We hire out small cranes to machine movers and plant fitters, and we run and repair the fleet ourselves.
We need a compact walk-behind battery crane that picks up a load and drives with it hanging, without outriggers.

1. Volume: 150 machines a year, for work indoors and outdoors from −20 to 40 °C.
2. Lift and carry 2,000 kg at 0.4 m ahead of the chassis front, 1,100 kg at 1.0 m and 200 kg at 4.2 m. It must refuse anything beyond that.
3. Bring the lifting point to 6 m above the floor. Lower 700 kg on a single rope into shafts 40 m deep.
4. With 2,000 kg at 0.4 m, shift the load 150 mm to either side without driving.
5. At work, be no wider than 1,350 mm. Stowed, be no longer than 3.1 m and no higher than 2.0 m. It may be partly stripped to pass a 1,050 mm door.
6. Weigh no more than 2,300 kg. For weak floors we must be able to take off 350 kg by hand, in pieces under 25 kg, and still lift safely.
7. Travel at 4 km/h, climb a 10 % ramp without load, and turn right round inside a 5.6 m circle, not counting the operator.
8. Brake by itself when the operator lets go.
9. Work an eight-hour shift on one charge, and recharge overnight from a 230 V, 16 A site socket.
10. Be loaded onto lorries by forklift, with forks of 150 × 60 mm about 1 m apart, or by overhead crane.
11. Switching off, plugging in and reading the oil level take no tools. Worn sliding and turning surfaces are renewed without cutting or welding.
12. The builder is a steel fabricator, and it will not make dies or moulds for this product.

# The design

**Where the weight hangs**

I start with tipping, since there are no outriggers. The machine tips over its front axle, and the chassis front lies 202 mm ahead of that. The three loads then ask 2,000 × 0.602 = 1,204 kg m, 1,100 × 1.202 = 1,322 kg m and 200 × 4.402 = 880 kg m. The middle one is the worst for stability, and the first is the worst for the lifting gear.

So the lifting gear and the ballast go to the back. The boom's heel pin sits 1,930 mm behind the front axle and the winch rides on the boom's heel. Ballast stands 1.46 m behind the axle as twenty plates of 40 mm steel, 19.4 kg each and 389 kg in all. One cast weight would hold as much, but nobody could take it off by hand. A switch looks at the last plate of each pack, and without both signals the load limiter keeps to a lower chart.

**Wheels that turn about the front axle**

With a 45° steering lock, the turning centre lies 1,750 mm out to the side. The tail corner then sweeps hypot(2,171, 1,950) = 2,918 mm, a 5.84 m circle, which is too big. I steer the rear by ±90°, so the machine turns about the middle of its front axle. With the tiller lowered to drive, it sweeps about 5.0 m.

At full lock the front wheels run opposite ways. One motor through a differential cannot drive that, so each side gets its own 2 kW motor, 1:50 reducer and spring brake, with the motors back to back between the rails. Each gives 380 N m, so the pair pushes with 760 / 0.2285 = 3.3 kN. At the 2,050 kg that the pieces add up to, the ramp asks 2,050 × 9.81 × 0.13 = 2.6 kN, with 3 % for rolling.

The rear wheels stand close together on a short axle that rocks ±3°, so both of them bear on an uneven floor. The price is a narrow stance at the rear, where the machine can tip sideways. A tilt sensor on the left rail lets the limiter stop lifting, and travel with a load or a raised boom, short of the safe lean. That lean, with the boom high and slewed and the outer wheels off, still has to be worked out. A 400 W gearmotor turns the kingpin through 17 and 60 teeth with 1.27 × 100 × 0.8 × 60/17 = 359 N m.

The front tyres are twins, 1,190 mm over the outside. The outer wheel is bolted to the inner one with six M12 screws. Without it the hubs are the widest point, at 954 mm.

**A boom of four sections**

The boom must be short at 0.4 m and long at 4.2 m. Two hydraulic strokes of 1,500 mm carry the load pin only 3.2 m ahead of the chassis. A third cylinder would have to share the smallest tube, so the last 890 mm are drawn by hand and pinned. The load pin then reaches 4.10 m, and the rope over the sheave head hangs beyond 4.2 m.

The base section is 200 × 260 × 5 mm, and each further one is 26 mm smaller both ways. Standard hollow sections do not step like that. Each section is two folded S355 halves, seam-welded at mid-web, where bending stress is lowest. With the boom level, 2,000 kg gives 19.62 × 1.147 = 22.5 kN m at the luff cylinder's eye, or 64 MPa on 350 cm³. With the boom raised to 30° it is about 80 MPa.

The pads matter more than the tubes. At full stroke the loaded pads of the first stage have their centres only 236 mm apart. The limiter holds the moment there to 16 kN m, which alone puts 34 kN on each of two pads. The load's weight brings those at the mouth to about 40 kN. These polyamide pads wrap the tube's corners, so the webs take the force. Steel keepers or welded pegs hold them against the drag.

The first telescope cylinder, bore 70, pulls with 44 kN against an estimated 29 kN of drag. Sequence valves run both stages in order from one valve section, in 38 s at 16 L/min.

One luff cylinder raises the boom. Its lever is 520 mm with the boom level but only about 420 mm at either end of its travel. The load asks 19.62 × 2.532 = 49.7 kN m, and with the boom's own weight I estimate up to 55. A bore of 100 gives 133 kN at 170 bar, or about 56 kN m there, and some 5 % of friction would leave 53. So the bore is 110, for 133 × 1.21 = 161 kN and 161 × 0.42 = 68 kN m, or 64 after friction. Luffing is a sixth slower for it.

The rod is 56 mm thick. At full stroke, with 1,655 mm between the pins, it would buckle at 365 kN even if the barrel were no stiffer. With the thrust in mid-span, the rod's pin bends with 161 kN × 87 mm / 4 = 3.5 kN m. That is 391 MPa at 45 mm, where 40 mm would see 557. Each lug takes 80.5 kN on 15 × 45 mm, or 119 MPa. The plate between lugs and boom is 20 mm thick and bends with 155 MPa, where 15 mm would see 276.

The load pin is 25 mm thick. With the load in mid-span it bends with 19.62 kN × 102 mm / 4 = 500 N m, or 326 MPa. S355 would have almost nothing in hand, so the pins are 42CrMo4.

**Six degrees of slew**

At 0.4 m the load hangs 1,982 mm from the slew axis, so ±6° moves it 207 mm each way. A slewing ring would rock on the same few balls for life. I use a hollow post, 150 mm outside and 100 inside, in two flanged bronze bushes with their centres 266 mm apart.

The load puts 38.9 kN m on the post, about 41 with the boom. That is 156 MPa in the tube and 154 kN on each bush, or 17 MPa. A cylinder of bore 63 turns it through a lever below, with at least 9.1 kN m when pulling. Its lug on the frame is welded in, so a pressed-in bronze bush takes the wear. The bush's 30 mm bore leaves 12 mm of lug, which the pull of 41 kN shears with 41,000 / (2 × 12 × 25) = 68 MPa.

Four M12 screws alone would hold the lever by friction to about 4 × 50 kN × 0.15 × 62.5 mm = 1.9 kN m, while the stalled cylinder pushes with 12.2. So four dogs milled on the post's end carry the torque, and the screws only hold the lever up.

**Winch, power and lines**

The bought winch holds 62 m of 7 mm rope. On the top layer, 700 kg at 93 mm asks 639 N m of its 670. A 3 kW motor drives the 170 bar pump. It cannot give full flow and full pressure together, so heavy lifts run slower.

The battery holds 24 V × 340 Ah = 8.2 kWh. I assume an average of 900 W, or 7.2 kWh a shift. The 100 A charger refills it in about four hours.

A lithium battery takes no charge in frost, so this one has 500 W heating mats inside, which the charger feeds first. From −20 to 10 °C its 87 kg ask about 87 × 1 kJ/kg K × 30 = 2,610 kJ. With up to 135 W lost through the case, that takes 2,610 / 0.365 = 7,150 s, or two hours.

Pressure and return hoses rise through the hollow post, so a ±6° twist is all they see. At the heel pin the telescope and winch hoses hang in a slack loop between two clamps. Tool hoses and the head's cable follow the boom in five zinc-coated channels with energy chains.

The limiter reads luff pressure, boom angle, boom length and the frame's tilt. Its length wire ends on the nose, so it also sees the hand-drawn section. A gas spring lifts the tiller when it is let go. Outside 15° to 40° of drop, a switch brakes the wheels.

**How it is made and put together**

At 150 a year without dies, the frame, column and boom are laser-cut plate, folded where that saves a weld, then welded and painted. The slew seats are finished after welding, and the heel tube, luff bosses and boom lugs are bored in line, because heat would pull them out of true. The slew cylinder's lug lies where no boring bar reaches, so it is reamed by hand. Pressing closes its bush by about 0.05 mm, nearly all of the pin's play, so the bush is reamed back to 25 mm in its place. Post, kingpin and pins are turned, and most pads are milled from plate.

The frame gets its ballast, wheels and steering first, then the column, the slew lever from below, the power pack and the covers. The boom is nested on a stand from the inside out and pinned on. Winch, channels, sheave head and tiller follow.

**Check against the brief**

- 2,000 kg at 0.4 m: the luff cylinder suffices by calculation even with the boom right down, where friction leaves it 64 kN m against up to 55. Lifting and carrying the load is to be tested. Above roughly 30° of luff the limiter refuses this load, to spare the pads.
- 1,100 kg at 1.0 m and 200 kg at 4.2 m: strength and reach suffice with the boom low, and with the last load on the rope. Stability is to be tested. I estimate tipping at about 325 kg at full reach.
- Refusing overloads: provided for on level ground, to be tested. On a slope it is missed until the safe lean is worked out.
- Lifting point: met, 6.6 m.
- Shaft depth: met, some 47 m below the floor even with the boom at its longest and highest, though 700 kg needs it shorter. Two bought hooks with latches are packed with each machine. One of 3.15 t has an eye wide enough for the 25 mm load pin. One of 1 t, with a swivel and a weight, 10 kg in all, is shackled to the rope's thimble. With it the winch needs 710 × 9.81 × 0.093 = 648 N m of its 670. Friction in the sheaves and the pressure lost in the hoses, 4 bar at 20 °C and 16 at 0 °C, can use up that 3 %. So lifting 700 kg on the top layer isn't shown yet: the torque left at the drum has to be worked out, and a stronger winch motor chosen if it falls short.
- Side shift: met, 207 mm.
- Size: met, at 1,190 mm wide, about 2.76 m long and 1.80 m high stowed, and 954 mm for the door.
- Mass: 1,917 kg is the design figure. Adding up the pieces gives nearer 2,050, so it must be weighed. Both are inside 2,300.
- Ballast: met for handling, 389 kg in pieces of 19.4 kg. Stability on the lower chart is to be tested.
- Speed, ramp and turning: met by calculation, with 4 km/h, 3.3 kN against 2.6, and 5.0 m.
- Braking on release: provided for, to be tested with a hanging load.
- Shift and recharge: the shift is to be tested, as it rests on my 900 W. Recharging overnight is met by calculation, in about four hours, or six from −20 °C.
- −20 to 40 °C: to be tested, also the battery's heating mats after a frosty night outdoors.
- Loading: met by forklift, with fork pockets 176 × 69 mm inside and 1,007 mm apart. The boom has a lifting eye, but how level the machine hangs from it is to be tested.
- Service: met for daily use, as one latched door opens on the isolator, charge inlet and oil level. Pads and bushes come out without cutting, but the heel pads need the boom drawn apart. A new bush in the slew cylinder's lug must still be reamed, which misses the brief. Its bore has to be made about 0.05 mm larger before pressing, as the heel bush's already allows for.
- Volume and tooling: met, with no dies or moulds.

The model has the tilt sensor, but it doesn't have the safe lean yet at which the limiter must stop the machine.

design.py (build123d, millimetres) builds the pieces and their assembly, and ends with product, the parts list, where each made piece names the folder of its shop programs. Its other words: bodies: what moves as one, the first standing still; joins: how the copies of a body hold; joints: a tree, each at 0 in the pose drawn; stops: copies that meet at the end of a range; loops: pins that close a linkage; couples: gears, screws, belts and cables; rolls: how it runs on the floor; cables: drawn only; order: each copy with the way it comes from, and how far; show: about six seconds of the product at work; along: threaded on before the wire is fixed; carries: the load of its use; yearly: how many are made in a year; spec: the ratings, loads, sizes and flows of such a product; drives: what moves each axis; tools: tool points with their payload; unit: two parts of one bought reducer or screw; tolerances: datums, sizes and fits that matter, by piece. Part 1 of 7:

FILE: design.py
"""Walk-behind battery pick-and-carry crane, 2,000 kg, with its boom stowed.

x runs forward from the front axle, y to the machine's left, z up from the floor.
Plates of the frame and the column are drawn from the front axle's datum, plates of the boom from its heel pin,
so that one hole pattern serves both pieces and their screws. Turned and bought pieces lie about their own z axis.
"""

import math
from collections import defaultdict
from contextlib import contextmanager
from functools import cache, partial, wraps

from build123d import *


# ---- Shop standards ----
FORE, AFT, LEFT, RIGHT, UP, DOWN = (1, 0, 0), (-1, 0, 0), (0, 1, 0), (0, -1, 0), (0, 0, 1), (0, 0, -1)
SIDES = (-1, 1)  # right, left
CLEAR = {3: 3.4, 4: 4.5, 5: 5.5, 6: 6.6, 8: 9, 10: 11, 12: 13.5, 16: 17.5}  # ISO 273 medium
PITCH = {3: 0.5, 4: 0.7, 5: 0.8, 6: 1, 8: 1.25, 10: 1.5, 12: 1.75, 16: 2}  # ISO 261 coarse
TAP_DRILL = {3: 2.5, 4: 3.3, 5: 4.2, 6: 5, 8: 6.8, 10: 8.5, 12: 10.2, 16: 14}
SINK = 2.24  # ISO 10642 head, in diameters
BEND_R = {2: 2, 3: 3, 4: 6, 5: 8, 6: 8, 8: 13}  # inner radius by thickness
CORNER_GAP, SEAM_GAP, SOCKET_PLAY = 0.8, 0.1, 0.3  # for welding: within one blank, between two, and round a tube in its hole
COVER_T = 2
EDGE_BREAK, FINGER_HOLE = 0.3, 20  # brushed onto a large sheet's cut edges, and its holes from this size; small blanks are tumbled instead
TURNED_BREAK = 0.5  # on turned corners that a hand can reach
CLINCH_HOLE = 6.4  # for M5 self-clinching nuts
INSERT_D, INSERT_L = 6, 5  # M5 heat-set insert
WASHER = {5: (10, 5.3, 1), 6: (12, 6.4, 1.6), 8: (16, 8.4, 1.6), 12: (24, 13, 2.5)}  # ISO 7089: outside, bore, thickness
LARGE_WASHER = (15, 5.3, 1.2)  # ISO 7093, M5
PIN_PLAY, END_FLOAT = 0.06, 0.6  # off the pin; between a circlip and the work
PRESS = 0.06  # on bushes, rims and bearing seats
LEAD_IN = 1
LOCKED_FROM = 5  # screws of this size and over are locked
# Screws that touch a PC or PC-ABS case are bought with a dry nylon patch, DIN 267-28, and go in without any compound.
THREAD_LOCK, NYLON_PATCH = "thread lock", "nylon patch"
CIRCLIP = (23.9, 1.3, 3)  # DIN 471 for 25: groove diameter, width, land

S355, S235, DC01 = "structural steel S355", "mild steel S235", "steel DC01"
PIN_STEEL, BRONZE, NYLON, ALUMINIUM = "alloy steel 42CrMo4", "phosphor bronze", "PA6", "aluminium 6061-T6"
ORANGE, GREY, BLACK, ZINC = "#f04e12 paint", "#23292e paint", "#0e0f11 paint", "zinc steel"  # RAL 2004, 7021, 9005
BLACK_PLASTIC, YELLOW_PLASTIC, RUBBER = "#141517 plastic", "#d6c92c plastic", "black rubber"


def seat(point, way=UP, x=None):
    """A place on a face: its z points out of the work."""
    return Location(Plane(origin=point, z_dir=way, x_dir=x))


def ring(d, count, z=0, start=0):
    """Seats on a pitch circle."""
    return [Rot(0, 0, start + 360 * k / count) * Pos(d / 2, 0, z) for k in range(count)]


def rect(a0, a1, b0, b1, r=0):
    return [(a0, b0, r), (a1, b0, r), (a1, b1, r), (a0, b1, r)]


def both(half):
    """An outline that is symmetric about its first axis."""
    return [*half, *((p[0], -p[1], *p[2:]) for p in reversed(half))]


def flipped(points, hand=-1):
    return [(p[0], hand * p[1], *p[2:]) for p in points]


def level(a, b, x):
    """The second coordinate of the line a-b at x."""
    return a[1] + (b[1] - a[1]) * (x - a[0]) / (b[0] - a[0])


def inset(line, by):
    """An open polyline moved to its left."""
    normals = [Vector(a[1] - b[1], b[0] - a[0]).normalized() for a, b in zip(line, line[1:])]
    moved = [Vector(p[:2]) + (m + n) * (by / (1 + m.dot(n))) for p, m, n in zip(line, normals[:1] + normals, normals + normals[-1:])]
    return [(p.X, p.Y) for p in moved]


def at_angle(r, angle, centre=(0, 0)):
    return centre[0] + r * math.cos(math.radians(angle)), centre[1] + r * math.sin(math.radians(angle))


# ---- Frame ----
AXLE_Z = 228.5
RAIL_Y, RAIL_T = 265, 12  # outer face
WALL_Y, WALL_T = 438, 6  # outer face
SKIN_Y = WALL_Y + COVER_T
FLOOR_Z, FLOOR_T = 197, 8
FLOOR_TOP = FLOOR_Z + FLOOR_T
FLOOR_REAR, ARCH_X, FRONT_X = -1475, -247, 202
TUB_T, GUARD_T, GUARD_Y, GUARD_Z = 8, 6, 445, 482
TUB = [(-215, FLOOR_Z), (-130, 105), (130, 105), (FRONT_X, 170), (FRONT_X, 390)]
TUB_DRAINS, TUB_DRAIN_D = [(x, y) for x in (-70, 70) for y in (-225, 225)], 20
GUARD = [(ARCH_X - WALL_T, GUARD_Z), (85, GUARD_Z), (FRONT_X, 395)]
GUARD_OPENING = rect(-55, 50, -150, 150, 20)  # over the traction motors
LID = [(-98, 268), (143, 268), (180, 182)]  # x, half width
LID_SCREW_X, LID_SCREW_Y = (-66, 45), 246
BULKHEAD_X, BULKHEAD_T, BULKHEAD_TOP = -1250, 12, 598
BULKHEAD_REAR = BULKHEAD_X - BULKHEAD_T
TOWER_Z, TOWER_T, TOWER_FRONT, TOWER_REAR = 734, 20, -982, -1500
TRAY_Z, TRAY_T, TRAY_REAR = 300, 10, -2085
TRAY_TOP = TRAY_Z + TRAY_T
SPINE_Y, SPINE_T, SPINE_TOP = 132, 12, 450
STEER_DECK_X, STEER_DECK_T = (-2005, -1572), 10
POCKET_X, POCKET_W, POCKET_H, POCKET_T = (-1342, -335), 188, 75, 6
POCKET_DRAIN = rect(-72, -4, -74, 74, 8)  # also lets a key through to the slew lever's screws
GUSSET_L = 250
WALL_REAR = -1590
RECESS = [(-1340, 462), (-1418, 520), (-1430, BULKHEAD_TOP)]  # round the rear lashing ring
WALL = [(ARCH_X, FLOOR_Z), (ARCH_X, 476), (-300, 476), (-330, 514), (-620, 514), (-1100, 485), (-1300, 485), *RECESS, (WALL_REAR, BULKHEAD_TOP - 6),
        (WALL_REAR, TRAY_Z), (-1505, TRAY_Z, 10), (-1505, FLOOR_Z)]
WINDOW = [(-785, 285, 10), (-785, 380, 10), (-750, 420, 10), (-375, 420, 10), (-350, 390, 10), (-350, 285, 10), (-380, 255, 10), (-752, 255, 10)]
WINDOW_TONGUE = [(-657, 430), (-650, 335, 12), (-585, 335, 12), (-571, 430)]
WINDOW_PANEL, WINDOW_SCREWS = rect(-820, -322, 234, 450, 15), [(x, z) for x in (-798, -345) for z in (255, 425)]
SIDE_PANEL, SIDE_OPENING = rect(-1337, -904, 230, 453, 15), rect(-1230, -945, 275, 430, 25)
SIDE_SCREWS = [(-1320, 415), (-1320, 298), (-1262, 252), (-980, 252), (-920, 298), (-920, 415)]
COVER_SCREWS = [(-1034, 471), (-819, 484), (-604, 501)]
BONNET_SCREW = (-400, 503)
TAIL_SCREWS = [(-1507, 550), (-1548, 510), (-1550, 352)]
RING_PLATE = (-1470, 394, 10)  # rear end, inner edge, thickness
RING_GUSSETS, RING_W = ((80, 80), (165, 110)), 28  # length and depth, front and rear
LASHING_RINGS = [(-205, 420, GUARD_Z - GUARD_T), (-1385, 414, BULKHEAD_TOP - RING_PLATE[2])]
CABLE_PORT, GROMMET_WALL = 76, 2
RAIL_PORTS = [(-640, 670), (-930, 480), (-1130, 480)]
LEVER_WINDOW = rect(-118, 118, 325, 445, 8)

# ---- Ballast: twenty plates of 20 kg ----
BALLAST_T, BALLAST_W, BALLAST_H, BALLAST_Y, BALLAST_COUNT = 40, 250, 270, 265, 10
BALLAST_GRIP = rect(-55, 55, 176, 228, 24)
BALLAST_BOLT = (65, 90)  # across and up in the plate
BALLAST_REAR, TIE_ROD_L = BULKHEAD_REAR - BALLAST_COUNT * BALLAST_T, 460
# A switch on the tray senses the last plate of each pack; its slots take up the plates' thickness tolerance
BALLAST_SWITCH, BALLAST_SWITCH_Y, BALLAST_SWITCH_GAP, BALLAST_SWITCH_SLOT = (56, 40), 200, 8, 30  # the case's length and its square face

# ---- Tail ----
TAIL_T = 3
TAIL_Y = WALL_Y + TAIL_T
TAIL_KNEE, TAIL_END = (-1597, TAIL_Y), (-2171, 200)
TAIL_TOP = [(TAIL_KNEE[0], 602), (-2040, 582)]
TAIL_PEAK_Y, TAIL_SHOULDER_Z, TAIL_FOOT_Z, SKIRT_Z, SKIRT_X, SKIRT_BOTTOM = 205, 482, 240, 303, -1510, 130
TAIL_MOUTH = [(RECESS[2][0] - 2, 400), (-1705, 275), (-1705, 64), (-1994, 64)]  # under the rear doors and round the tiller
TAIL_STRIP_X, TAIL_STRIP_H, TAIL_STRIP_SCREWS = (-1750, -2075), 45, (-1815, -2020)

# ---- Covers ----
DECK_Z, SHOULDER_Z, DECK_Y = 758, 718, 395
REAR_SEAM, FRONT_SEAM, SHUT_GAP = -1110, -557, 3
SILL = [(REAR_SEAM, 457), (-925, 457), (-690, 489), (FRONT_SEAM, 491)]
DOOR_KNEE, DOOR_END, DOOR_SILL, DOOR_INNER = (-1342, SKIN_Y), (-1720, 283), 613, 108
HATCH = (-880, -611, 520, 706)
LATCH_D, LATCH_L = 19, 10
LATCH_AT, HATCH_HINGE_Z, DOOR_HINGE_Z = (-850, 613), 618, (518, 684)
BONNET_CROWN, BONNET_BROW, BONNET_CHIN, BONNET_NOSE = (-493, DECK_Z), (-309, 713), (-98, 564), (-98, 522)
BONNET_CHIN_Y, BONNET_NOSE_Y, BONNET_CHEEK = 264, 345, (-185, 593)
NOSE_WALL_TOP, NOSE_SCREW_Y = 542, 200
HINGE_LEAF, HINGE_H, HINGE_T, HINGE_HOLE = 21, 48, 6, (14, 15)
HANDLE_PITCH, HANDLE_H = 110, 38
BONNET_HANDLE_X, DOOR_HANDLE = -470, (-1405, 315)
CATCH_X = -1315
DECK_SCREWS = [*((-993, 50 * (k - 1.5)) for k in range(4)), (-1086, -180), (-1086, 242)]  # round the toe pad and the slew switches

# ---- Front wheels and drives ----
TYRE_D, TYRE_W, RIM_D, BAND_T = 2 * AXLE_Z, 127, 308, 7  # press-on band 18 x 5 x 12 1/8
TRACK_Y = 595
TREAD_PITCHES, TREAD_DEPTH, TREAD_GROOVE = 20, 10, 8
RIM_BORE, DISC_T, DISC_D = 284, 12, 296
HUB_FACE_Y = TRACK_Y - TYRE_W - 2 * DISC_T
HUB_PILOT, HUB_PCD, TWIN_PCD, SOCKET_HOLE = 95, 140, 230, 30  # the hub's pilot centres both discs
DRIVE_PILOT, DRIVE_FLANGE, DRIVE_PCD = 172, (228, 13), 204
DRIVE_RATIO, MOTOR_GLAND = 50, (70, 188)

# ---- Steering ----
STEER_X, STEER_RANGE, ROCK_RANGE = -1750, 90, 3
REAR_D, REAR_W, REAR_Y, REAR_SEAT = 280, 100, 150, 203
REAR_Z = REAR_D / 2
BEARING_6008, BEARING_6205, BEARING_6207, BEARING_32010 = (40, 68, 15), (25, 52, 15), (35, 72, 17), (50, 80, 20)
REAR_HUB_W, AXLE_D, AXLE_SHOULDER_D = 86, 60, 44
KING_FOOT_D, KING_FOOT_T, KING_NECK_D, KING_SEAT_D = 120, 22, 62, 45
KING_FOOT_Z = REAR_Z + AXLE_D / 2 / math.cos(math.radians(ROCK_RANGE)) + KING_FOOT_D / 2 * math.tan(math.radians(ROCK_RANGE))
KING_HOUSING_D, KING_HOUSING_Z, KING_FLANGE, KING_PCD, KING_SEAL_T = 100, (268, 370), (140, 14), 121, 7
KING_BEARING_Z = KING_HOUSING_Z[0] + KING_SEAL_T + 1
FORK_T, FORK_HALF = 15, 34
MODULE, GEAR_TEETH, PINION_TEETH, BACKLASH = 3, 60, 17, 0.2
GEAR_HUB, GEAR_W, PINION_W, PINION_BORE = (70, 38), 25, 27, 20
GEAR_TOP = KING_HOUSING_Z[1] + GEAR_HUB[1] + GEAR_W
KEY, KEY_DEPTH, GEAR_KEYWAY, PINION_KEYWAY = (14, 9, 56), 5.5, 26.3, (6, 12.8)  # DIN 6885
KING_SHIM = (45, 36, 1)  # chosen to set the taper rollers
PINION_X = STEER_X + MODULE * (GEAR_TEETH + PINION_TEETH) / 2
STEER_DECK_Y, STEER_DECK_SCREWS, GEARMOTOR_PILOT = 138, (-1600, -1790, -1972), 62
# The deck floats on its screws until the gears' backlash is set; then it is reamed and dowelled to both spines, abeam of the pinion.
STEER_DECK_HOLE, DECK_DOWEL_X, DECK_DOWEL = 8.4, -1640, (8, 24)
DECK_TOP = SPINE_TOP + STEER_DECK_T
SENSOR_NOSE, MAGNET, CARRIER_PILOT = (28, 16), (6, 2.5), (8, 5)
KING_CARRIER, SWIVEL_CARRIER, CARRIER_ANGLES = (56, 9, 6, 27), (48, 6, 4, 24), (70, 180, 290)  # diameter, thickness, screw, pitch circle; they fit one way only

# ---- Tiller ----
TILLER_X, TILLER_LEAN, TILLER_DROP, TILLER_SWING = -1930, 16.5, 55, 45  # the wheels turn twice as far as the tiller
SWIVEL_D, SWIVEL_TOP, SWIVEL_FLANGE, SWIVEL_PCD, SWIVEL_FOOT = 120, 570, (150, 10), 135, 14
# An operator who falls on the grips with 900 N bends the shaft with 600 N m: 95 MPa in its 40 seat, 230 in the root radius, and 7.4 kN on bearings of 11.6
SWIVEL_BORE, SWIVEL_NECK_D, SWIVEL_ROOT_R = 60, 48, 1
SWIVEL_HEAD_Z, SWIVEL_STOP_R, SWIVEL_STOP_D, SWIVEL_STOP_L, SWIVEL_STOP_DEPTH = (578, 598), 49, 12, 22, 15
TILT_PIN, TILT_STOP_R, STRUT_FOOT, STRUT_HEAD = (-5, 665), 36, (-92, 640), (-42, 250)
TILLER_CHEEK, TILLER_CHEEK_T = [(-20, 598), (20, 598), (30, 640, 20), (30, 700, 20), (-20, 724, 25), (-108, 655, 12), (-108, 622, 12), (-36, 612, 10)], 8
STEM_W, STEM_D, STEM_WALL, STEM_R, STEM_Z = 50, 40, 5, 7, (-35, 500)
HEAD_Z, HEAD_W, HEAD_WALL, BUTTERFLY_Z, GRIP_D = (455, 738), 82, 7, 668, 30
GRIP = [(55, 482), (190, 486), (256, 610), (218, BUTTERFLY_Z), (72, BUTTERFLY_Z)]
STRUT_HOLE, STRUT_EYE_W = 10.2, 20
DISPLAY_Z, STEM_PORT_Z, GROMMET_D = 380, 58, 16
# The cam passes 2 over the switch's face, which is surely on within 3.2 and surely off beyond 6. At both of the tiller's stops the cam is 8.6 away.
DRIVE_ZONE, TILLER_CAM_R, TILLER_CAM_T = (15, 40), 53, 12  # degrees of drop; above and below them the brakes are on
TILLER_SWITCH_H, TILLER_SWITCH_FACE, TILLER_SWITCH_SLOT = 12, (12, 3), 3  # the face's diameter and height; slots set the switching points
FRICTION_WASHER, DISC_SPRING = (82, SWIVEL_NECK_D + 0.4, 6.8), (79.5, 55.5, 0.8)  # outside, bore, thickness; 228 N give the swivel 2.1 N m of drag

# ---- Pins: head or cap diameter and thickness ----
LARGE_CAP, MEDIUM_CAP, SMALL_CAP, CLIP_HEAD = (70, 8), (56, 8), (36, 6), (34, 5)
CAP_SCREW = {8: 20, 12: 30}
TOOL_PIN_D = 25
PIN_FLAT, PIN_STOP = 2, (20, 44, 8)  # a flat on each main pin's head, this far outside its shank, lies against a welded stop
FOOT_T, BASE_FOOT_T = 6, 8  # feet and flanges of bought units, and of those on the floor

# ---- Battery, power pack and electrics ----
BATTERY_X, BATTERY = -435, (290, 470, 415)
TANK_X, TANK, TANK_T, TANK_LID_T, TANK_FOOT_Y = -735, (200, 420, 400), 3, 5, 245  # 32 litres
SUCTION, SPIGOT = (-150, 75), (25, 19, 53)  # place in the rear wall; outside, bore, length for a 25 hose
SUCTION_HOSE, HOSE_TAIL, HOSE_CLIP_W = (35, 105), (50, 90), 12  # outside and length; the pump's tail, from its axis
DRAIN_AT, DRAIN_ACCESS, LEVEL_EYE_AT, LEVEL_EYE_D, LEVEL_WINDOW = (0, 150), 32, (-60, 350), 30, 36
# Filter and filler stand at the tank's front edge, a hand's length behind the bonnet's seam; 90 of headroom let the filter's 70 element out.
FILTER_AT, FILTER_HOLE, BREATHER_AT, BREATHER_HOLE, TANK_BOSS = (55, -75), 66, (60, 70), 40, (18, 22)
PUMP_X, PUMP_Z, PUMP_D, PUMP_FLANGE_T = -1000, 90, 140, 12
CHARGER_AT, CHARGER = (-575, -348), (390, 124, 222)
INVERTER_X, INVERTER_Z, INVERTER = (-760, -915, -1070), 625, (140, 180)
DRIVE_TERMINALS, TERMINAL_H, STUD_Y = (42, 18, -10, -40), 74, 24  # plus, minus, motor and signal
STEER_DRIVER_X, STEER_DRIVER = -1197, (90, 140)
TILT_SENSOR_AT, TILT_SENSOR_PLUG = (-545, 580), (34, 16)  # on the left rail; how far its plug reaches aft, and lies off the rail
ISOLATOR_AT, FUSE_AT, CONTACTOR_AT, INLET_AT, BOARD_AT = (-765, 640), (-860, 640), (-950, 640), (-690, 560), (-1120, 640)
EARTH_AT, EARTH_LUG_L = (-810, 515), 26
CONTROL_FUSE_AT, CONTROL_FUSE_H, STUD_FUSE = (-903, 640), 24, (22, 18)
BOARD_PLUGS = {"tiller": (-28, 36), "charger": (-4, 36), "crane": (24, 36), "battery": (-34, -36), "drives": (-4, -36), "contactor": (22, -36), "supply": (42, -36)}
BOARD, BOARD_T, BOARD_HOLE, BOARD_MARGIN, STANDOFF_H = (130, 90), 1.6, 3.2, 5, 12
BOARD_BOX, BOARD_BOX_WALL = (164, 112, 42), 3
BOARD_ENTRIES = {"tiller": 8.5, "charger": 7.5, "crane": 11.5, "battery": 7.5, "drives": 7.5, "contactor": 6.5, "supply": 10}

# ---- Slew ----
CHEEK_Y, CHEEK_T, HEEL_BOSS_R = 96, 15, 62  # of the column
SLEW_X, SLEW_RANGE = -1380, 6
POST_D, POST_BORE, POST_HEAD_D, POST_PCD, POST_PLAY = 150, 100, 162, 125, 0.4
# The post's flange is its thrust face. It is butt-welded into the column's base from both sides, right through, and the head above it is
# bevel-welded to both doublers: 855 cm3 of weld section, 48 MPa under the 41 kN m of the full load
POST_FLANGE_D, POST_FLANGE_BEVEL, POST_HEAD_BEVEL, POST_ROOT = 200, 8, 12, 2
# Four dogs on the post's end stand in pockets of the lever; they centre it and take its torque, and the screws only hold it up.
# The stalled cylinder's 12.2 kN m press their flanks with 115 MPa and shear them with 55
DOG_W, DOG_L, DOG_PLAY, DOG_ANGLES, DOG_POCKET = 36, 18, 0.08, (45, 135, 225, 315), (84, 19, 10)  # the pocket's reach, depth and corner radius
DOG_BAND = 0.02  # each flank of dogs and pockets lies within this of its place, so that all four always go in
POST_HOUSING_D, POST_HOUSING_BORE, POST_HOUSING_Z = 200, 160, (440, 766)
SLEW_BUSH, SLEW_FLANGE, SLEW_PRESS = (170, 60), (182, 6), 0.09
COLLAR_Z, COLLAR_T = 500, 20
LEVER_T, LEVER_D, LEVER_BORE, LEVER_ACCESS = 25, 220, 84, 150
LEVER_Z = POST_HOUSING_Z[0] - SLEW_FLANGE[1] - 0.5 - LEVER_T
LEVER_PIN, SLEW_ANCHOR, SLEW_BORE, CLEVIS_T, LUG_BUSH_D = (-1150, -75), (-1150, 205), 63, 12, 30
TOE_X, TOE_Y, TOE_FLOOR, TOE_GAP = (-1100, -1008), 156, 10, 1.5  # the toe comes down on its pad only under a shock
LIMITER_D, LIMITER_FLANGE = 9, (14, 1)
SLEW_SWITCH_AT, SLEW_SWITCH_H, SENSING_GAP, SWITCH_PORT = [(-1096 + 48 * k, 195) for k in range(3)], 82, 4, 14
# The cam's slanted edge reaches the three switches at about 3 degrees to the left, at the centre, and at about 3 degrees to the right.
SLEW_CAM = [(-1155, CHEEK_Y), (-1062, CHEEK_Y), (-975, 128, 10), (-984, 230, 5), (-1155, 144, 10)]
CAM_T, CAM_WEB_Z, CAM_SCREW_X = 4, 796, (-1142, -1114)

# ---- Column ----
HEEL = (-1930, 1354)
BASE_Z, BASE_T, BASE_X, BASE_Y = POST_HOUSING_Z[1] + SLEW_FLANGE[1], 20, (-1645, -1040), 140
BASE_TOP = BASE_Z + BASE_T
CHEEK_BACK = [(-1633, BASE_TOP), (-1897, 1277)]
CHEEK_FRONT = [(-1090, BASE_TOP), (-1090, 912, 45), (-1332, 1101, 100), (-1667, 1281), (-1901, 1408)]
HOSE_SLOT, HOSE_PORT = rect(-1500, -1385, 812, 856, 18), (-1680, 1100)
WEB_T, TIE_T, TIE_TOP = 8, 12, 840
POST_DOUBLER_X = (45, 190)
HEEL_PIN_D, HEEL_TUBE_D, HEEL_BUSH, HEEL_FLANGE = 50, 90, (60, 50), (84, 3.5)
LUFF_FOOT, LUFF_PIN_D, LUFF_BOSS_D, LUFF_EYE_W, LUFF_EYE_D = (-1610, 925), 45, 70, 70, 84
LUFF_FOOT_W = 156  # the cylinder's cross tube reaches from cheek to cheek
LUFF_BORE, LUFF_BARREL_D, LUFF_ROD_D, LUFF_BARREL_L, LUFF_DEAD, LUFF_PISTON = 110, 125, 56, 880, 62, 50
POD_Y = 190  # the faceted cover on the right
POD_FACE = [(-1572, 1090), (-1290, 1032), (-1290, 962), (-1455, 880), (-1530, 880), (-1572, 955)]
POD_ROOT_X, POD_ROOT_Z, POD_PEAK, POD_POSTS = (-1838, -1285), (870, 1020, 1158), (-1500, 1152), [(-1548, 1060), (-1316, 998)]
CONTROLLER_AT, CONTROLLER = (-1445, 985), (180, 110)
HOOD_Y, VALVE_PLATE_T = 250, 5  # the valve cover on the left
HOOD = [(-1790, 1212), (-1387, 1212), (-1285, 1150), (-1285, 950), (-1330, 880), (-1690, 880), (-1790, 1060)]
HOOD_POSTS, VALVE_AT, VALVE, STOP_AT = [(-1750, 1175), (-1325, 1125), (-1345, 925)], (-1490, 1045), (250, 110), (175, 1140)
KEY_SWITCH_Z = 1088  # under the emergency stop
VALVE_SECTIONS = [12 + 44 * (k - 1.5) for k in range(4)]  # slew, telescope, winch, luff
VALVE_ELBOW_D, VALVE_ELBOW_H = 22, (96, 134, 115, 96)  # on the work ports; each pair of hoses passes over the elbows behind it
COVER_POST_D = 16
# Oil lines by nominal bore: their outside diameters. The pressure hoses are thermoplastic, SAE 100R18, 210 bar, to -40 C, and bend at three diameters.
# 16 L/min run at 3.8 m/s in DN10 and 5.4 in DN8. The winch's 5 m of DN10 lose 4 bar under full load at 20 C, and 16 at 0 C
DN6, DN8, DN10, DN12, HOSE_BEND, BOOM_CABLE_D = 12, 15, 17, 20, 3, 9
# Four hoses and a cable cross the heel in a loop between two clamps: 600 long, of which the highest boom takes 440
HOSE_LANES, HOSE_LANE_H, WEB_CLAMP_S, KEEL_CLAMP_X, HOSE_LOOP = (48, 24, 0, -24, -48), 22, 440, 165, (365, -48)
LIGHT_AT, LIGHT_D, LIGHT_Z, LIGHT_FOOT, LIGHT_TIER = (-1238, -160), 66, 892, 74, 50
LIGHT_BRACKET_X, LIGHT_BRACKET_Z, BRACKET_T = (-1262, -1175), 803, 3

# ---- Boom: along it and square to it, from the heel pin ----
LUFF_LOW, LUFF_HIGH = -20, 57
BOOM_MID, BOOM_W, BOOM_H, BOOM_T, PAD_GAP, PAD_PLAY = 220, 200, 260, 5, 8, 0.5
STROKES = (1500, 1500, 890)
ROOF_REAR, FLOOR_REAR_AT, MOUTH_TOP, MOUTH_SLANT = (300, 300, 335, 440), (130, 255, 335, 440), (2072, 2126, 2188, 2238), (74, 66, 50, 0)
PAD_L, PAD_SET_BACK, PAD_SCREW_PITCH, SIDE_PAD_W, SIDE_PAD_Z = 70, 6, 70, 50, 262
PAD_SPIGOT, SPIGOT_Y, PUCK_D, PUCK_AT = (24, 5.5), 24, 50, (None, 380, 460, 500)
PAD_SHIM, SHIM_RING = 1, (35, 25)  # behind each guiding pad; 0 to 2.5 as the welded sections need, and to take up wear
# The loaded pads, below at each mouth and above at each heel, wrap the corners, so that the webs take their force. They fit both tubes'
# radii, and are milled to the measured gap of each pair. At full stroke they lie 236 apart: 40 kN and 15 MPa on a pad at the limiter's 16 kN m.
CORNER_L, CORNER_LEGS, CORNER_T, CORNER_R, CORNER_HOLE_Y = 90, (58, 28), 7.7, BEND_R[BOOM_T] + BOOM_T, 40
PEG_D, PEG_L, PEG_HEAD_T, PEG_PITCH, HEEL_SET_BACK = 18, 4.5, 6, 44, 2  # two plug-welded pegs hold each corner pad at a heel
KEEPER_L, KEEPER_T, KEEPER_SCREW_X, KEEPER_SCREW_IN = 18, 6, 8, 16  # steel bars lie before and behind those at a mouth
CRADLE_T, CRADLE_ARM, CRADLE_DEPTH, CRADLE_RISE = 12, 12, 34, 48
RAM_Z, RAM_FOOT, RAM_COLLAR, RAM_BLOCK_L = (179, 262), (215, 300), (300, 385), 50
RAM_BORE, RAM_WALL, RAM_ROD_D, RAM_L, RAM_PISTON = (70, 60), 5, 40, 1700, (60, 70)
ELBOW, ELBOW_Y, ELBOW_Z = 22, 58, (-19, 15)  # on the blocks' rear faces, where the pipes are made up through the first extension's open heel
SHOE_T, SHOE_W, SHOE_SCREW_Y, SHOE_WALL = 20, 86, 18, 6  # on the barrels' free ends
TRUNNION_D, TRUNNION_HEAD, TRUNNION_DEPTH, BLOCK_PLAY = 30, (38, 3), 16, 2
LOCK_AT, LOCK_D, LOCK_HEAD, LOCK_SLOT, LOCK_HANDLE_Z = (2190, 188), 20, (32, 26), 3, 17  # slots in the inner webs keep the section's weight off the pin
STOP_BLOCK, BUFFER_L = (40, 60, 6), 40
LUG_T, HEEL_LUG = 15, [(-25, 58), (130, 150, 20), (430, 150, 20), (430, 85, 30), (300, -30, 60), (8, -62)]
ROD_EYE, ROD_LUG_X, DOUBLER_T, DOUBLER_X = (1385, 20), (1250, 1535), 20, (1210, 1630)
HEEL_PLATE_L, HEEL_PLATE_T, WINCH_BOLT_S, WINCH_BOLT_Y = 252, 12, (15, 238), 68
DRUM_AT, DRUM_FLANGE_D, DRUM_D, DRUM_W, ROPE_D, WINCH_Y, WINCH_T, WINCH_FOOT_T = (128, 113), 206, 130, 170, 190, 106, 10, 8
WINCH_CHEEK = [(0, 0), (HEEL_PLATE_L, 0), (258, 55), (232, 145, 60), (198, 200, 30), (198, 260, 15), (164, 255), (106, 264, 12), (22, 195, 12), (-4, 90, 30)]
WINCH_COVER = [(30, 165, 25), (120, 180, 20), (228, 117, 20), (256, 40), (250, 4), (104, 4), (12, 76, 20)]
ANCHOR_AT, ANCHOR_Y, ANCHOR_T, ANCHOR_GAP = (630, 380), -62, 10, 16
LIFTING_EYE_X, LIFTING_EYE_T, LIFTING_EYE_D, LIFTING_EYE_Z = 735, 20, 22, 30  # for the 19 pin of a 3.25 t shackle
GUIDE_X, GUIDE_W, GUIDE_Y, GUIDE_BAR, ROLLER_AXLE_D = 790, 40, 84, (22, 417), 12
BOX_X, BOX_Z, BOX_Y, BOX_SCREWS = (140, 578), (-15, 253), -255, (290, 420, 550)
BOX_PORT_D, BOX_PORT_AT = (64, 100), ((-212, 73), (-178, 152))  # front and rear
BOOM_VALVE_AT, BOOM_VALVE = (290, 90), (150, 100)
REEL_POST, REEL_WIRE_Y = (2262, 302), 135  # on the nose, so that the limiter reads all three extensions
REEL_AT, REEL_D, LAMP_AT, FITTING_T = (1440, 228), 240, (1985, -45), 5

# ---- Hose channels on the boom's right ----
CHANNEL_Y, CHANNEL_W, CHANNEL_H = -305, 100, 36
CHANNELS = [(752, 2050, 60), (645, 2143, 97), (645, 2195, 187), (660, 2084, 224), (672, 2239, 314)]  # rear, front, underside; from the bottom up
CHANNEL_NOTCHES, CLIP_X, CLIP = (1000, 1775), (836, 1964), (52, 56)
HANGER_X, HANGER_W, HANGER_Z, HANGER_T = (1000, 1740), 80, (67, 144, 192), 6
# A gusset under each hanger's arm bears on the web. The front one carries 28 kg at 153: 30 MPa, and 320 N on each screw
HANGER_TOE_Z, HANGER_TOE_L = 105, 30
EAR_X, EAR_T, EAR_TIP, EAR_SCREW_Y, BRACKET_RETURN = (2136, 2180), 12, -180, (-166, -138), 26
COUPLING_D, COUPLING_BORE, COUPLING_Y = 14, 7, (-282, -254)
CHAIN_LANES, CHAIN_CABLE_LANE, LOOP_RISE = (20, 38), 71, 82  # from the channel's outer side; hoses and cable change chambers at each loop
STEADY_X, STEADY_L, STEADY_TAIL = (2124, 2155), 50, 125  # to hold the channels at full stroke
REST_X, REST_W = 1640, 70  # under each moving channel while the boom is in
STEADY_T, STEADY_LIP, STEADY_RAMP, STEADY_PLAY = 13, (10, 7), 5, 3
CHAIN_W, CHAIN_H, CHAIN_LINK, CHAIN_LOOP_X, CHAIN_ENDS = 88, 22, 34, 640, (1460, 760)
COIL_X, COIL_Y, COIL_D = (920, 2120), -232, 20  # the head's lead is coiled in the top channel, and stretches with the manual extension

# ---- Boom nose and sheave head ----
NOSE_Y, NOSE_T, HEAD_T = BOOM_W / 2 - 3 * (BOOM_T + PAD_GAP) - BOOM_T, 10, 6
NOSE = [(2238, 324), (2345, 356, 24), (2364, 325), (2410, 150, 30), (2384, 26, 34), (2310, 20, 24), (2275, 88), (2238, 104), (2238, 144), (2206, 144), (2206, 296), (2238, 296)]
HEAD_CHEEK = [(2298, 344, 20), (2500, 410, 14), (2530, 398, 12), (2530, 300, 60), (2519, 244, 60), (2553, 44, 40), (2616, 8, 14), (2611, -22), (2566, -88, 30), (2504, -106, 50), (2446, -85),
              (2360, -42, 16), (2364, -10), (2393, 10, 15), (2391, 106, 18), (2340, 124, 20), (2300, 300)]
HEAD_PINS, LOAD_PIN, SHEAVES = [(2329, 324), (2373, 151)], (2346, 58), [(2475, 304), (2502, -5)]
ROPE_GUARDS, GUARD_BAR_D = [(2509, 391), (2598, -5)], 16
# With two falls the rope's thimble hangs on the becket pin. With three it hangs on the hook block, and this pin is drawn to let the rear fall pass.
BECKET, BECKET_HEAD, CHAIN_HOLES = (2383, -28), (28, 6), [(2501, -88), (2574, -52)]
SHEAVE_D, SHEAVE_ROOT_D, GROOVE_R, GROOVE_FLARE, SHIM_T = 164, 140, 3.7, 22.5, 2
SHEAVE_PRESS = 0.5  # the polyamide's bore grows 0.08 more than the bearing at 40 C, and 0.26 to 0.42 in damp air
SHEAVE_BEARING = "ball bearing 6205-2RS C4"  # its wide clearance takes up the squeeze of that press
SWITCH_PLATE, SWITCH_PLATE_SCREWS = [(2427, 46, 6), (2548, 66, 6), (2556, -6), (2548, -92, 10), (2450, -50, 10)], [(2447, 8), (2527, -54)]
HOOK_SWITCH_AT, HOOK_LEVER_PIVOT, PLUG_AT, PLUG_ANGLE = (2484, 40), (-3, -94), (2280, 170), 48


# ---- Hole patterns and places that follow from the sizes ----
def flank(points, hand, y=SKIN_Y):
    return [seat((x, hand * y, z), (0, hand, 0), FORE) for x, z in points]


def tail_y(x):
    return level(TAIL_KNEE, TAIL_END, x)


TAIL_OUT = Vector(TAIL_END[1] - TAIL_KNEE[1], TAIL_KNEE[0] - TAIL_END[0], 0).normalized()
TAIL_SEATS = {h: [seat((x, h * tail_y(x), TRAY_TOP + TAIL_STRIP_H / 2), (TAIL_OUT.X, h * TAIL_OUT.Y, 0)) for x in TAIL_STRIP_SCREWS] for h in SIDES}
GUARD_OUT = Vector(GUARD[1][1] - GUARD[2][1], 0, GUARD[2][0] - GUARD[1][0]).normalized()
LID_SEATS = [*(seat((x, h * LID_SCREW_Y, GUARD_Z + COVER_T)) for x in LID_SCREW_X for h in SIDES), *(seat(Vector(164, h * 164, level(*GUARD[1:], 164)) + GUARD_OUT * COVER_T, GUARD_OUT) for h in SIDES)]
DECK_SEATS = [Pos(*at, DECK_Z) for at in DECK_SCREWS]
NOSE_SEATS = [seat((BONNET_NOSE[0], h * NOSE_SCREW_Y, BONNET_NOSE[1] + 10), FORE) for h in SIDES]
BALLAST_SEATS = [seat((BULKHEAD_X, h * (BALLAST_Y + BALLAST_BOLT[0]), TRAY_TOP + BALLAST_BOLT[1]), FORE) for h in SIDES]
BALLAST_SWITCH_X = BALLAST_REAR - BALLAST_SWITCH_GAP - BALLAST_SWITCH[0] / 2
BALLAST_SWITCHES, BALLAST_SWITCH_SCREWS = [Pos(BALLAST_SWITCH_X, h * BALLAST_SWITCH_Y, TRAY_TOP) for h in SIDES], [Pos(0, y, 4) for y in (-28, 28)]
BALLAST_SWITCH_SEATS = [switch * s for switch in BALLAST_SWITCHES for s in BALLAST_SWITCH_SCREWS]
# A hinge's own x points along its fixed leaf, z out of the panel.
DOOR_HINGES = {h: [seat((REAR_SEAM, h * SKIN_Y, z), (0, h, 0), FORE) for z in DOOR_HINGE_Z] for h in SIDES}
HATCH_HINGE = seat((HATCH[1], -SKIN_Y, HATCH_HINGE_Z), RIGHT, FORE)
LATCH = seat((LATCH_AT[0], -SKIN_Y, LATCH_AT[1]), RIGHT, FORE)
LATCH_SCREW = seat((0, 0, -LATCH_L - 3.2), DOWN)
BONNET_HANDLE = seat((BONNET_HANDLE_X, 0, level(BONNET_CROWN, BONNET_BROW, BONNET_HANDLE_X)), (DECK_Z - BONNET_BROW[1], 0, BONNET_BROW[0] - BONNET_CROWN[0]), LEFT)
DOOR_HANDLES = {h: seat((DOOR_HANDLE[0], h * DOOR_HANDLE[1], DECK_Z), UP, FORE) for h in SIDES}
CATCHES = {h: seat((CATCH_X, h * WALL_Y, BULKHEAD_TOP), UP, (0, h, 0)) for h in SIDES}
CATCH_SCREWS = [Pos((RING_PLATE[1] - WALL_Y - WALL_T) / 2, y, 4) for y in (-22, 22)]
HANDLE_FEET = [seat((h * HANDLE_PITCH / 2, 0, 0), DOWN) for h in SIDES]


def leaf_seats(hinges, leaf, z=HINGE_T):
    """Screw seats of the fixed (1) or the moving (-1) leaves."""
    return [hinge * Pos(leaf * HINGE_HOLE[0], h * HINGE_HOLE[1], z) for hinge in hinges for h in SIDES]


def handle_seats(handle):
    return [handle * foot * Pos(0, 0, COVER_T) for foot in HANDLE_FEET]


DRIVES = {h: seat((0, h * RAIL_Y, AXLE_Z), (0, h, 0), FORE) for h in SIDES}
DRIVE_BOLTS = ring(DRIVE_PCD, 8, DRIVE_FLANGE[1], 22.5)
HUB_FACE = HUB_FACE_Y - RAIL_Y
HUB_BOLTS, TWIN_BOLTS = ring(HUB_PCD, 6, DISC_T, 45), ring(TWIN_PCD, 6, 2 * DISC_T, 15)
KING_BOLTS = [s * seat((0, 0, 0), DOWN) for s in ring(KING_PCD, 6, TRAY_Z - KING_FLANGE[1])]
GEARMOTOR_SCREWS = [Pos(x, y, FOOT_T) for x in (-40, 40) for y in (-40, 40)]
SENSOR_SCREWS = [Pos(0, y, 4) for y in (-30, 30)]
DECK_PORT = Pos(TILLER_X + 70, 75, DECK_TOP)
STEER_SENSORS = [seat((STEER_X, 0, DECK_TOP), UP, AFT), seat((TILLER_X, 0, SPINE_TOP), DOWN, FORE)]
SWIVEL_SCREWS = ring(SWIVEL_PCD, 4, DECK_TOP + SWIVEL_FLANGE[1], 45)
SWIVEL_STOP_ANGLE = TILLER_SWING + 2 * math.degrees(math.asin(SWIVEL_STOP_D / 2 / SWIVEL_STOP_R))
SWIVEL_STOPS = [Pos(*at_angle(SWIVEL_STOP_R, h * SWIVEL_STOP_ANGLE), SWIVEL_TOP) for h in SIDES]
STEER_DECK_SEATS = [Pos(x, h * (SPINE_Y - SPINE_T / 2), DECK_TOP) for x in STEER_DECK_SCREWS for h in SIDES]
DECK_DOWELS = [Pos(DECK_DOWEL_X, h * (SPINE_Y - SPINE_T / 2), DECK_TOP) for h in SIDES]
TILLER_SWITCH, TILLER_SWITCH_SCREWS = Pos(TILT_PIN[0], 0, SWIVEL_HEAD_Z[1]), [Pos(x, 0, 4) for x in (-22, 22)]
STEM = Pos(TILLER_X + TILT_PIN[0], 0, TILT_PIN[1]) * Rot(0, -TILLER_LEAN, 0)
STEM_PORT = seat((STEM_D / 2, 0, STEM_PORT_Z), FORE)
FORK_GAP = STEM_W + 1
FORK_SPAN = FORK_GAP + 2 * TILLER_CHEEK_T
HEAD_SCREWS = [seat((-STEM_D / 2 - HEAD_WALL, y, HEAD_Z[0] + 22), AFT) for y in (-11, 11)]
DISPLAY_SCREWS = [seat((-STEM_D / 2 - 4, 0, DISPLAY_Z + z), AFT) for z in (-62, 62)]
STRUT_ENDS = Vector(TILLER_X + STRUT_FOOT[0], 0, STRUT_FOOT[1]), (STEM * Pos(STRUT_HEAD[0], 0, STRUT_HEAD[1])).position
STRUT_L = (STRUT_ENDS[1] - STRUT_ENDS[0]).length
STRUT_STROKE = STRUT_L - ((STEM * Rot(0, -TILLER_DROP, 0) * Pos(STRUT_HEAD[0], 0, STRUT_HEAD[1])).position - STRUT_ENDS[0]).length

KEY_Z = KING_HOUSING_Z[1] + 3
ROCKER_SPAN = AXLE_D + 2 * (END_FLOAT + FORK_T)
AXLE_NIPPLE = seat((0, AXLE_D / 2, 0), LEFT)


def corners(size, margin, z=FOOT_T):
    return [Pos(a * (size[0] / 2 - margin), b * (size[1] / 2 - margin), z) for a in SIDES for b in SIDES]


def carrier_screws(carrier, z):
    return [Pos(*at_angle(carrier[3] / 2, a), z) for a in CARRIER_ANGLES]


def on_rail(hand, x, z):
    """A place on a rail's outer face, with y upward."""
    return seat((x, hand * RAIL_Y, z), (0, hand, 0), (-hand, 0, 0))


BATTERY_FEET = [Pos(a * (BATTERY[0] / 2 + 16), b * 180, BASE_FOOT_T) for a in SIDES for b in SIDES]
TANK_FEET = [Pos(a * 70, b * (TANK_FOOT_Y - 15), BASE_FOOT_T) for a in SIDES for b in SIDES]
PUMP_FEET = [Pos(a * 60, y, BASE_FOOT_T) for a in SIDES for y in (-90, 215)]
PUMP_SCREWS = flank([(x, PUMP_Z + 15) for x in (-54, 54)], -1, 60 + PUMP_FLANGE_T)
CHARGER_FEET = [Pos(a * (CHARGER[0] / 2 + 12), b * 40, BASE_FOOT_T) for a in SIDES for b in SIDES]
ON_FLOOR = {"Battery": (Pos(BATTERY_X, 0, FLOOR_TOP), BATTERY_FEET), "Tank": (Pos(TANK_X, 0, FLOOR_TOP), TANK_FEET),
            "Pump": (Pos(PUMP_X, 0, FLOOR_TOP), PUMP_FEET), "Charger": (Pos(*CHARGER_AT, FLOOR_TOP), CHARGER_FEET)}
FLOOR_SEATS = [place * s for place, feet in ON_FLOOR.values() for s in feet]
TANK_TOP = BASE_FOOT_T + TANK[2] + TANK_LID_T
FILTER_SCREWS, BREATHER_SCREWS = [Pos(x, 0, FOOT_T) for x in (-54, 54)], [Pos(x, 0, FOOT_T) for x in (-44, 44)]
FILTER, BREATHER = (Pos(*at, TANK_TOP) * Rot(0, 0, 90) for at in (FILTER_AT, BREATHER_AT))
EARS = [Pos(0, y, FOOT_T) for y in (-48, 48)]
BOARD_PLACE, BOARD_BOX_EARS = on_rail(-1, *BOARD_AT), [Pos(h * (BOARD_BOX[0] / 2 + 10), 0, FOOT_T) for h in SIDES]
BOARD_LID_SCREWS, STEER_FUSE = corners(BOARD_BOX, 6, BOARD_BOX[2]), Pos(0, DRIVE_TERMINALS[0], TERMINAL_H)
CHARGER_FUSE = Pos(0, STUD_Y, TERMINAL_H)  # on the isolator's battery stud
DRAIN, LEVEL_EYE = seat((*DRAIN_AT, 0), DOWN), flank([LEVEL_EYE_AT], -1, TANK[1] / 2)[0]
ON_RAILS = [*(("Traction inverter" if k < 2 else "Pump inverter", 1, on_rail(1, x, INVERTER_Z), corners(INVERTER, 9)) for k, x in enumerate(INVERTER_X)),
            ("Steering driver", 1, on_rail(1, STEER_DRIVER_X, INVERTER_Z), corners(STEER_DRIVER, 9)),
            ("Tilt sensor", 1, on_rail(1, *TILT_SENSOR_AT), EARS),
            *((piece, -1, on_rail(-1, *at), EARS) for piece, at in (("Isolator switch", ISOLATOR_AT), ("Main fuse", FUSE_AT), ("Line contactor", CONTACTOR_AT), ("Control fuse", CONTROL_FUSE_AT))),
            ("Board box", -1, BOARD_PLACE, BOARD_BOX_EARS),
            ("Charge inlet", -1, on_rail(-1, *INLET_AT) * Rot(0, 0, 90), EARS)]
BOARD_POSTS = corners(BOARD, BOARD_MARGIN, STANDOFF_H)
RAIL_THREADS = {h: {6: [place * s for _, hand, place, feet in ON_RAILS if hand == h for s in feet]} for h in SIDES}
EARTH = on_rail(-1, *EARTH_AT)
RAIL_THREADS[-1][6].append(EARTH)

SLEW = Pos(SLEW_X, 0, 0)
LEVER_SCREWS = [s * seat((0, 0, 0), DOWN) for start in (77, 103) for s in ring(POST_PCD, 2, LEVER_Z, start)]
TOE_SEATS = [Pos(sum(TOE_X) / 2, y, TOWER_Z + TOWER_T + TOE_FLOOR) for y in (-110, 0, 110)]
SLEW_SWITCHES, SWITCH_SCREWS = [Pos(*at, DECK_Z - COVER_T) for at in SLEW_SWITCH_AT], [Pos(0, y, 4) for y in (-22, 22)]
SWITCH_SEATS = [switch * s for switch in SLEW_SWITCHES for s in SWITCH_SCREWS]
SLEW_LENGTHS = [((SLEW * Rot(0, 0, a) * Pos(LEVER_PIN[0] - SLEW_X, LEVER_PIN[1])).position - Vector(SLEW_ANCHOR)).length for a in (SLEW_RANGE, 0, -SLEW_RANGE)]
POST_NIPPLE, HEEL_NIPPLE = seat((-POST_HOUSING_D / 2, 0, 640), AFT), seat((-HEEL_TUBE_D / 2, 0, 0), AFT)
CLEVIS_SPAN = LEVER_T + 1 + 2 * CLEVIS_T
CAM_SEATS = flank([(x, CAM_WEB_Z + 16) for x in CAM_SCREW_X], 1, CHEEK_Y + CAM_T)
CONTROLLER_PLACE = seat((CONTROLLER_AT[0], -CHEEK_Y, CONTROLLER_AT[1]), RIGHT, FORE)
VALVE_PLACE = seat((VALVE_AT[0], CHEEK_Y + VALVE_PLATE_T, VALVE_AT[1]), LEFT, AFT)
LIGHT_BRACKET_SEATS = flank([(x, LIGHT_Z - 26) for x in (LIGHT_BRACKET_X[0] + 14, LIGHT_BRACKET_X[1] - 14)], -1, CHEEK_Y + BRACKET_T)
LIGHT_SCREWS = [seat((x, 0, 0), DOWN) for x in (-14, 14)]
CLAMP_PLACE, CLAMP_SCREWS = seat((CHEEK_FRONT[0][0], CHEEK_T / 2 - CHEEK_Y, 856), FORE, UP), [Pos(x, 0, 4) for x in (-26, 26)]
STOP_PLACE, KEY_SWITCH = (seat((HOOD[0][0], STOP_AT[0], z), AFT) for z in (STOP_AT[1], KEY_SWITCH_Z))
WEB_RISE = Vector(CHEEK_BACK[1][0] - CHEEK_BACK[0][0], 0, CHEEK_BACK[1][1] - CHEEK_BACK[0][1])
WEB = seat((CHEEK_BACK[0][0], 0, BASE_TOP), (WEB_RISE.Z, 0, -WEB_RISE.X), WEB_RISE) * Pos(0, 0, 6)

WEB_CLAMP, HOSE_CLAMP_SCREWS = Pos(WEB_CLAMP_S, 0, WEB_T) * Rot(0, 0, 180), [Pos(0, h * 71, FITTING_T) for h in SIDES]

BOOM = Pos(HEEL[0], 0, HEEL[1]) * Rot(0, -LUFF_LOW, 0)
STEP = BOOM_T + PAD_GAP
HALF_W, HALF_H = ([size / 2 - k * STEP for k in range(4)] for size in (BOOM_W, BOOM_H))
ROOF, KEEL = ([BOOM_MID + way * h for h in HALF_H] for way in (1, -1))
PAD_T = PAD_GAP - PAD_SHIM - PAD_PLAY
TRUNNION_SEAT = TRUNNION_DEPTH - BOOM_T - BLOCK_PLAY
SECTIONS = ("base", "first", "second", "third")


def mouth(k, z):
    """Where section k ends at that height."""
    return MOUTH_TOP[k] + MOUTH_SLANT[k] * (ROOF[k] - z) / (2 * HALF_H[k])


def web_seats(k, points, hands=SIDES, proud=0):
    return [s for h in hands for s in flank(points, h, HALF_W[k] + proud)]


def mouth_pads(k):
    """Places on the outside of section k, over its upper and its two side pads."""
    back = PAD_SET_BACK + PAD_L / 2
    return [seat((mouth(k, ROOF[k]) - back, 0, ROOF[k]), UP, FORE), *web_seats(k, [(mouth(k, SIDE_PAD_Z) - back, SIDE_PAD_Z)])]


def mouth_corners(k):
    """The lower inside corners of section k, at the middle of its corner pads."""
    x = mouth(k, KEEL[k]) - KEEPER_L - CORNER_L / 2
    return [seat((x, h * (HALF_W[k] - BOOM_T), KEEL[k] + BOOM_T), DOWN, (-h, 0, 0)) for h in SIDES]


def pad_screws(k):
    return [pad * Pos(0, h * (SIDE_PAD_W - 22 if n else PAD_SCREW_PITCH) / 2, 0) for n, pad in enumerate(mouth_pads(k)) for h in SIDES]


def keepers(k):
    """Places on the outside of section k, under the bars at both ends of its corner pads. The second has one more in its roof, as the manual extension's stop."""
    middle = mouth_corners(k)[0].position.X
    stop = [seat((MOUTH_TOP[k] - PAD_SET_BACK - PAD_L, 0, ROOF[k]), UP, AFT)] if k == 2 else []
    return [*(seat((middle + h * CORNER_L / 2, 0, KEEL[k]), DOWN, (h, 0, 0)) for h in SIDES), *stop]


def keeper_holes(k):
    return [Pos(KEEPER_SCREW_X, n * (HALF_W[k] - CORNER_R - KEEPER_SCREW_IN), 0) for n in (-1, 0, 1)]


def keeper_screws(k):
    return [bar * s for bar in keepers(k) for s in keeper_holes(k)]


def heel_pad_place(k):
    return seat((FLOOR_REAR_AT[k] + 5 + PAD_L / 2, 0, KEEL[k]), DOWN, FORE)


def heel_corners(k):
    """The backs of the corner pads that ride on the heel of section k."""
    return [seat((ROOF_REAR[k] + HEEL_SET_BACK + CORNER_L / 2, h * (HALF_W[k] + CORNER_T), ROOF[k] + CORNER_T), UP, (h, 0, 0)) for h in SIDES]


def peg_seats(k):
    return [corner * Pos(h * PEG_PITCH / 2, -CORNER_HOLE_Y, -CORNER_T) for corner in heel_corners(k) for h in SIDES]


def trunnions(k):
    """Section k carries the barrel of the cylinder before it and the rod of the next."""
    return web_seats(k, [*([(RAM_COLLAR[k - 1], RAM_Z[k - 1])] if 0 < k < 3 else []), *([(RAM_FOOT[k], RAM_Z[k])] if k < 2 else [])])


ROD_EYE_AT = lambda angle: (Pos(HEEL[0], 0, HEEL[1]) * Rot(0, -angle, 0) * Pos(ROD_EYE[0], 0, ROD_EYE[1])).position - Vector(LUFF_FOOT[0], 0, LUFF_FOOT[1])
LUFF_CLOSED = ROD_EYE_AT(LUFF_LOW).length
LUFF_STROKE = ROD_EYE_AT(LUFF_HIGH).length - LUFF_CLOSED
LUFF_RAM = seat((LUFF_FOOT[0], 0, LUFF_FOOT[1]), ROD_EYE_AT(LUFF_LOW).cross(Vector(LEFT)), ROD_EYE_AT(LUFF_LOW))
SLOPE_FOOT = (FLOOR_REAR_AT[0], ROOF[0] - (ROOF_REAR[0] - FLOOR_REAR_AT[0]))
WINCH = Pos(SLOPE_FOOT[0], 0, SLOPE_FOOT[1]) * Rot(0, -45, 0) * Pos(0, 0, HEEL_PLATE_T)
WINCH_BOLTS = [Pos(s, h * WINCH_BOLT_Y, WINCH_FOOT_T) for s in WINCH_BOLT_S for h in SIDES]
DRUM = WINCH * seat((DRUM_AT[0], 0, DRUM_AT[1]), LEFT, FORE)
HEEL_SPAN, ROD_SPAN, HEAD_SPAN = BOOM_W + 2 * LUG_T, LUFF_EYE_W + 2 + 2 * LUG_T, 2 * (NOSE_Y + 0.5 + HEAD_T)
HEAD_GAP = HEAD_SPAN - 2 * HEAD_T
HEEL_PIN, ROD_PIN = seat((0, HEEL_SPAN / 2, 0), LEFT, FORE), seat((ROD_EYE[0], ROD_SPAN / 2, ROD_EYE[1]), LEFT, UP)
FOOT_PIN = seat((LUFF_FOOT[0], -CHEEK_Y, LUFF_FOOT[1]), RIGHT, AFT)
KEEL_CLAMP = seat((KEEL_CLAMP_X, 0, KEEL[0]), DOWN, AFT)
SHOE_SCREWS = [seat((0, h * SHOE_SCREW_Y, 0), FORE) for h in SIDES]
SHEAVE_W = 2 * BEARING_6205[2] + SHIM_T
BOX_SEATS = web_seats(0, [(x, BOX_Z[1] + 20) for x in BOX_SCREWS], (-1,), COVER_T)
BOX_PORTS = [seat((x, *at), way) for x, at, way in zip(BOX_X[::-1], BOX_PORT_AT, (FORE, AFT))]
HANGER_SCREWS = [(h * 24, HANGER_Z[2] - 17) for h in SIDES]
HANGER_SEATS = web_seats(0, [(x + u, z) for x in HANGER_X for u, z in HANGER_SCREWS], (-1,), HANGER_T)
GUIDE_SCREWS = [Pos(0, h * 45, BRACKET_T) for h in SIDES]
GUIDE = Pos(GUIDE_X, 0, ROOF[0])
REEL, REEL_SCREWS = web_seats(0, [REEL_AT], (1,))[0], [Pos(a * 132, y, FITTING_T) for a in SIDES for y in (-45, 60)]
LAMP, LAMP_SCREWS = seat((*LAMP_AT, KEEL[0]), DOWN, FORE), [Pos(x, 0, FITTING_T) for x in (-28, 28)]
BOOM_VALVE_PLACE = web_seats(0, [BOOM_VALVE_AT], (-1,), LUG_T)[0]
HOOK_SWITCH, HOOK_SWITCH_SCREWS = flank([HOOK_SWITCH_AT], -1, HEAD_SPAN / 2 + BRACKET_T)[0], [Pos(x, 0, 4) for x in (-36, 36)]
PLUG, PLUG_SCREWS = flank([PLUG_AT], -1, NOSE_Y)[0], [Pos(0, y, FOOT_T) for y in (-32, 32)]
EAR_SCREWS = [seat((EAR_T + BRACKET_T, y, CHANNEL_H / 2), FORE) for y in EAR_SCREW_Y]
BRACKET_NOSE = CHANNELS[2][1] - EAR_X[0] + BRACKET_T + 4
COUPLINGS = [seat((BRACKET_NOSE, y, CHANNEL_H / 2), FORE) for y in COUPLING_Y]
CHAIN_R = (CHANNELS[2][2] - CHANNELS[1][2]) / 2
CHAIN_SCREWS = [[seat((end - CHAIN_LOOP_X - back, CHANNEL_W / 2 - COVER_T, h * CHAIN_R), LEFT) for back in (15, 45)] for h, end in zip(SIDES, CHAIN_ENDS)]
CHAINS = [Pos(CHAIN_LOOP_X, CHANNEL_Y + CHANNEL_W / 2, CHANNELS[k][2] + COVER_T + CHAIN_H / 2 + CHAIN_R) for k in (1, 3)]
STEADY_SCREWS = [seat((STEADY_L / 2, CHANNEL_Y + CHANNEL_W / 2 + h * 25, -STEADY_T), DOWN) for h in SIDES]


# ---- Sketch planes and features ----
def plan(z):
    """Sketch in x, y; extrudes upward."""
    return Plane.XY.offset(z)


def side(y):
    """Sketch in x, z; extrudes to the right."""
    return Plane.XZ.offset(-y)


def across(x):
    """Sketch in y, z; extrudes forward."""
    return Plane.YZ.offset(x)


def outline(points, plane=Plane.XY):
    """A closed sketch through corners (a, b) or (a, b, radius)."""
    if sum(p[0] * q[1] - q[0] * p[1] for p, q in zip(points, points[1:] + points[:1])) < 0:
        points = points[::-1]
    with BuildSketch(mode=Mode.PRIVATE) as sketch:
        Polygon(*(p[:2] for p in points), align=None)
        for a, b, r in (p for p in points if len(p) > 2 and p[2]):
            fillet(sketch.vertices().sort_by_distance((a, b, 0))[0], r)
    return plane.location * sketch.sketch_local.face()


def profile(points):
    """Half a section (radius, z), to revolve about z."""
    return outline(points, Plane.XZ)


def flange_rim(d, low, high):
    """The rim of a turned flange in such a section, with both corners broken."""
    r, c = d / 2, TURNED_BREAK
    return [(r - c, low), (r, low + c), (r, high - c), (r - c, high)]


def disc(d, at=(0, 0), plane=Plane.XY):
    return plane.location * Pos(*at) * Face(Wire.make_circle(d / 2))


def block(x, y, z, r=0, mode=Mode.ADD):
    """A block between these limits, with upright edges of radius r."""
    extrude(outline(rect(*sorted(x), *sorted(y), r), plan(min(z))), amount=abs(z[1] - z[0]), mode=mode)
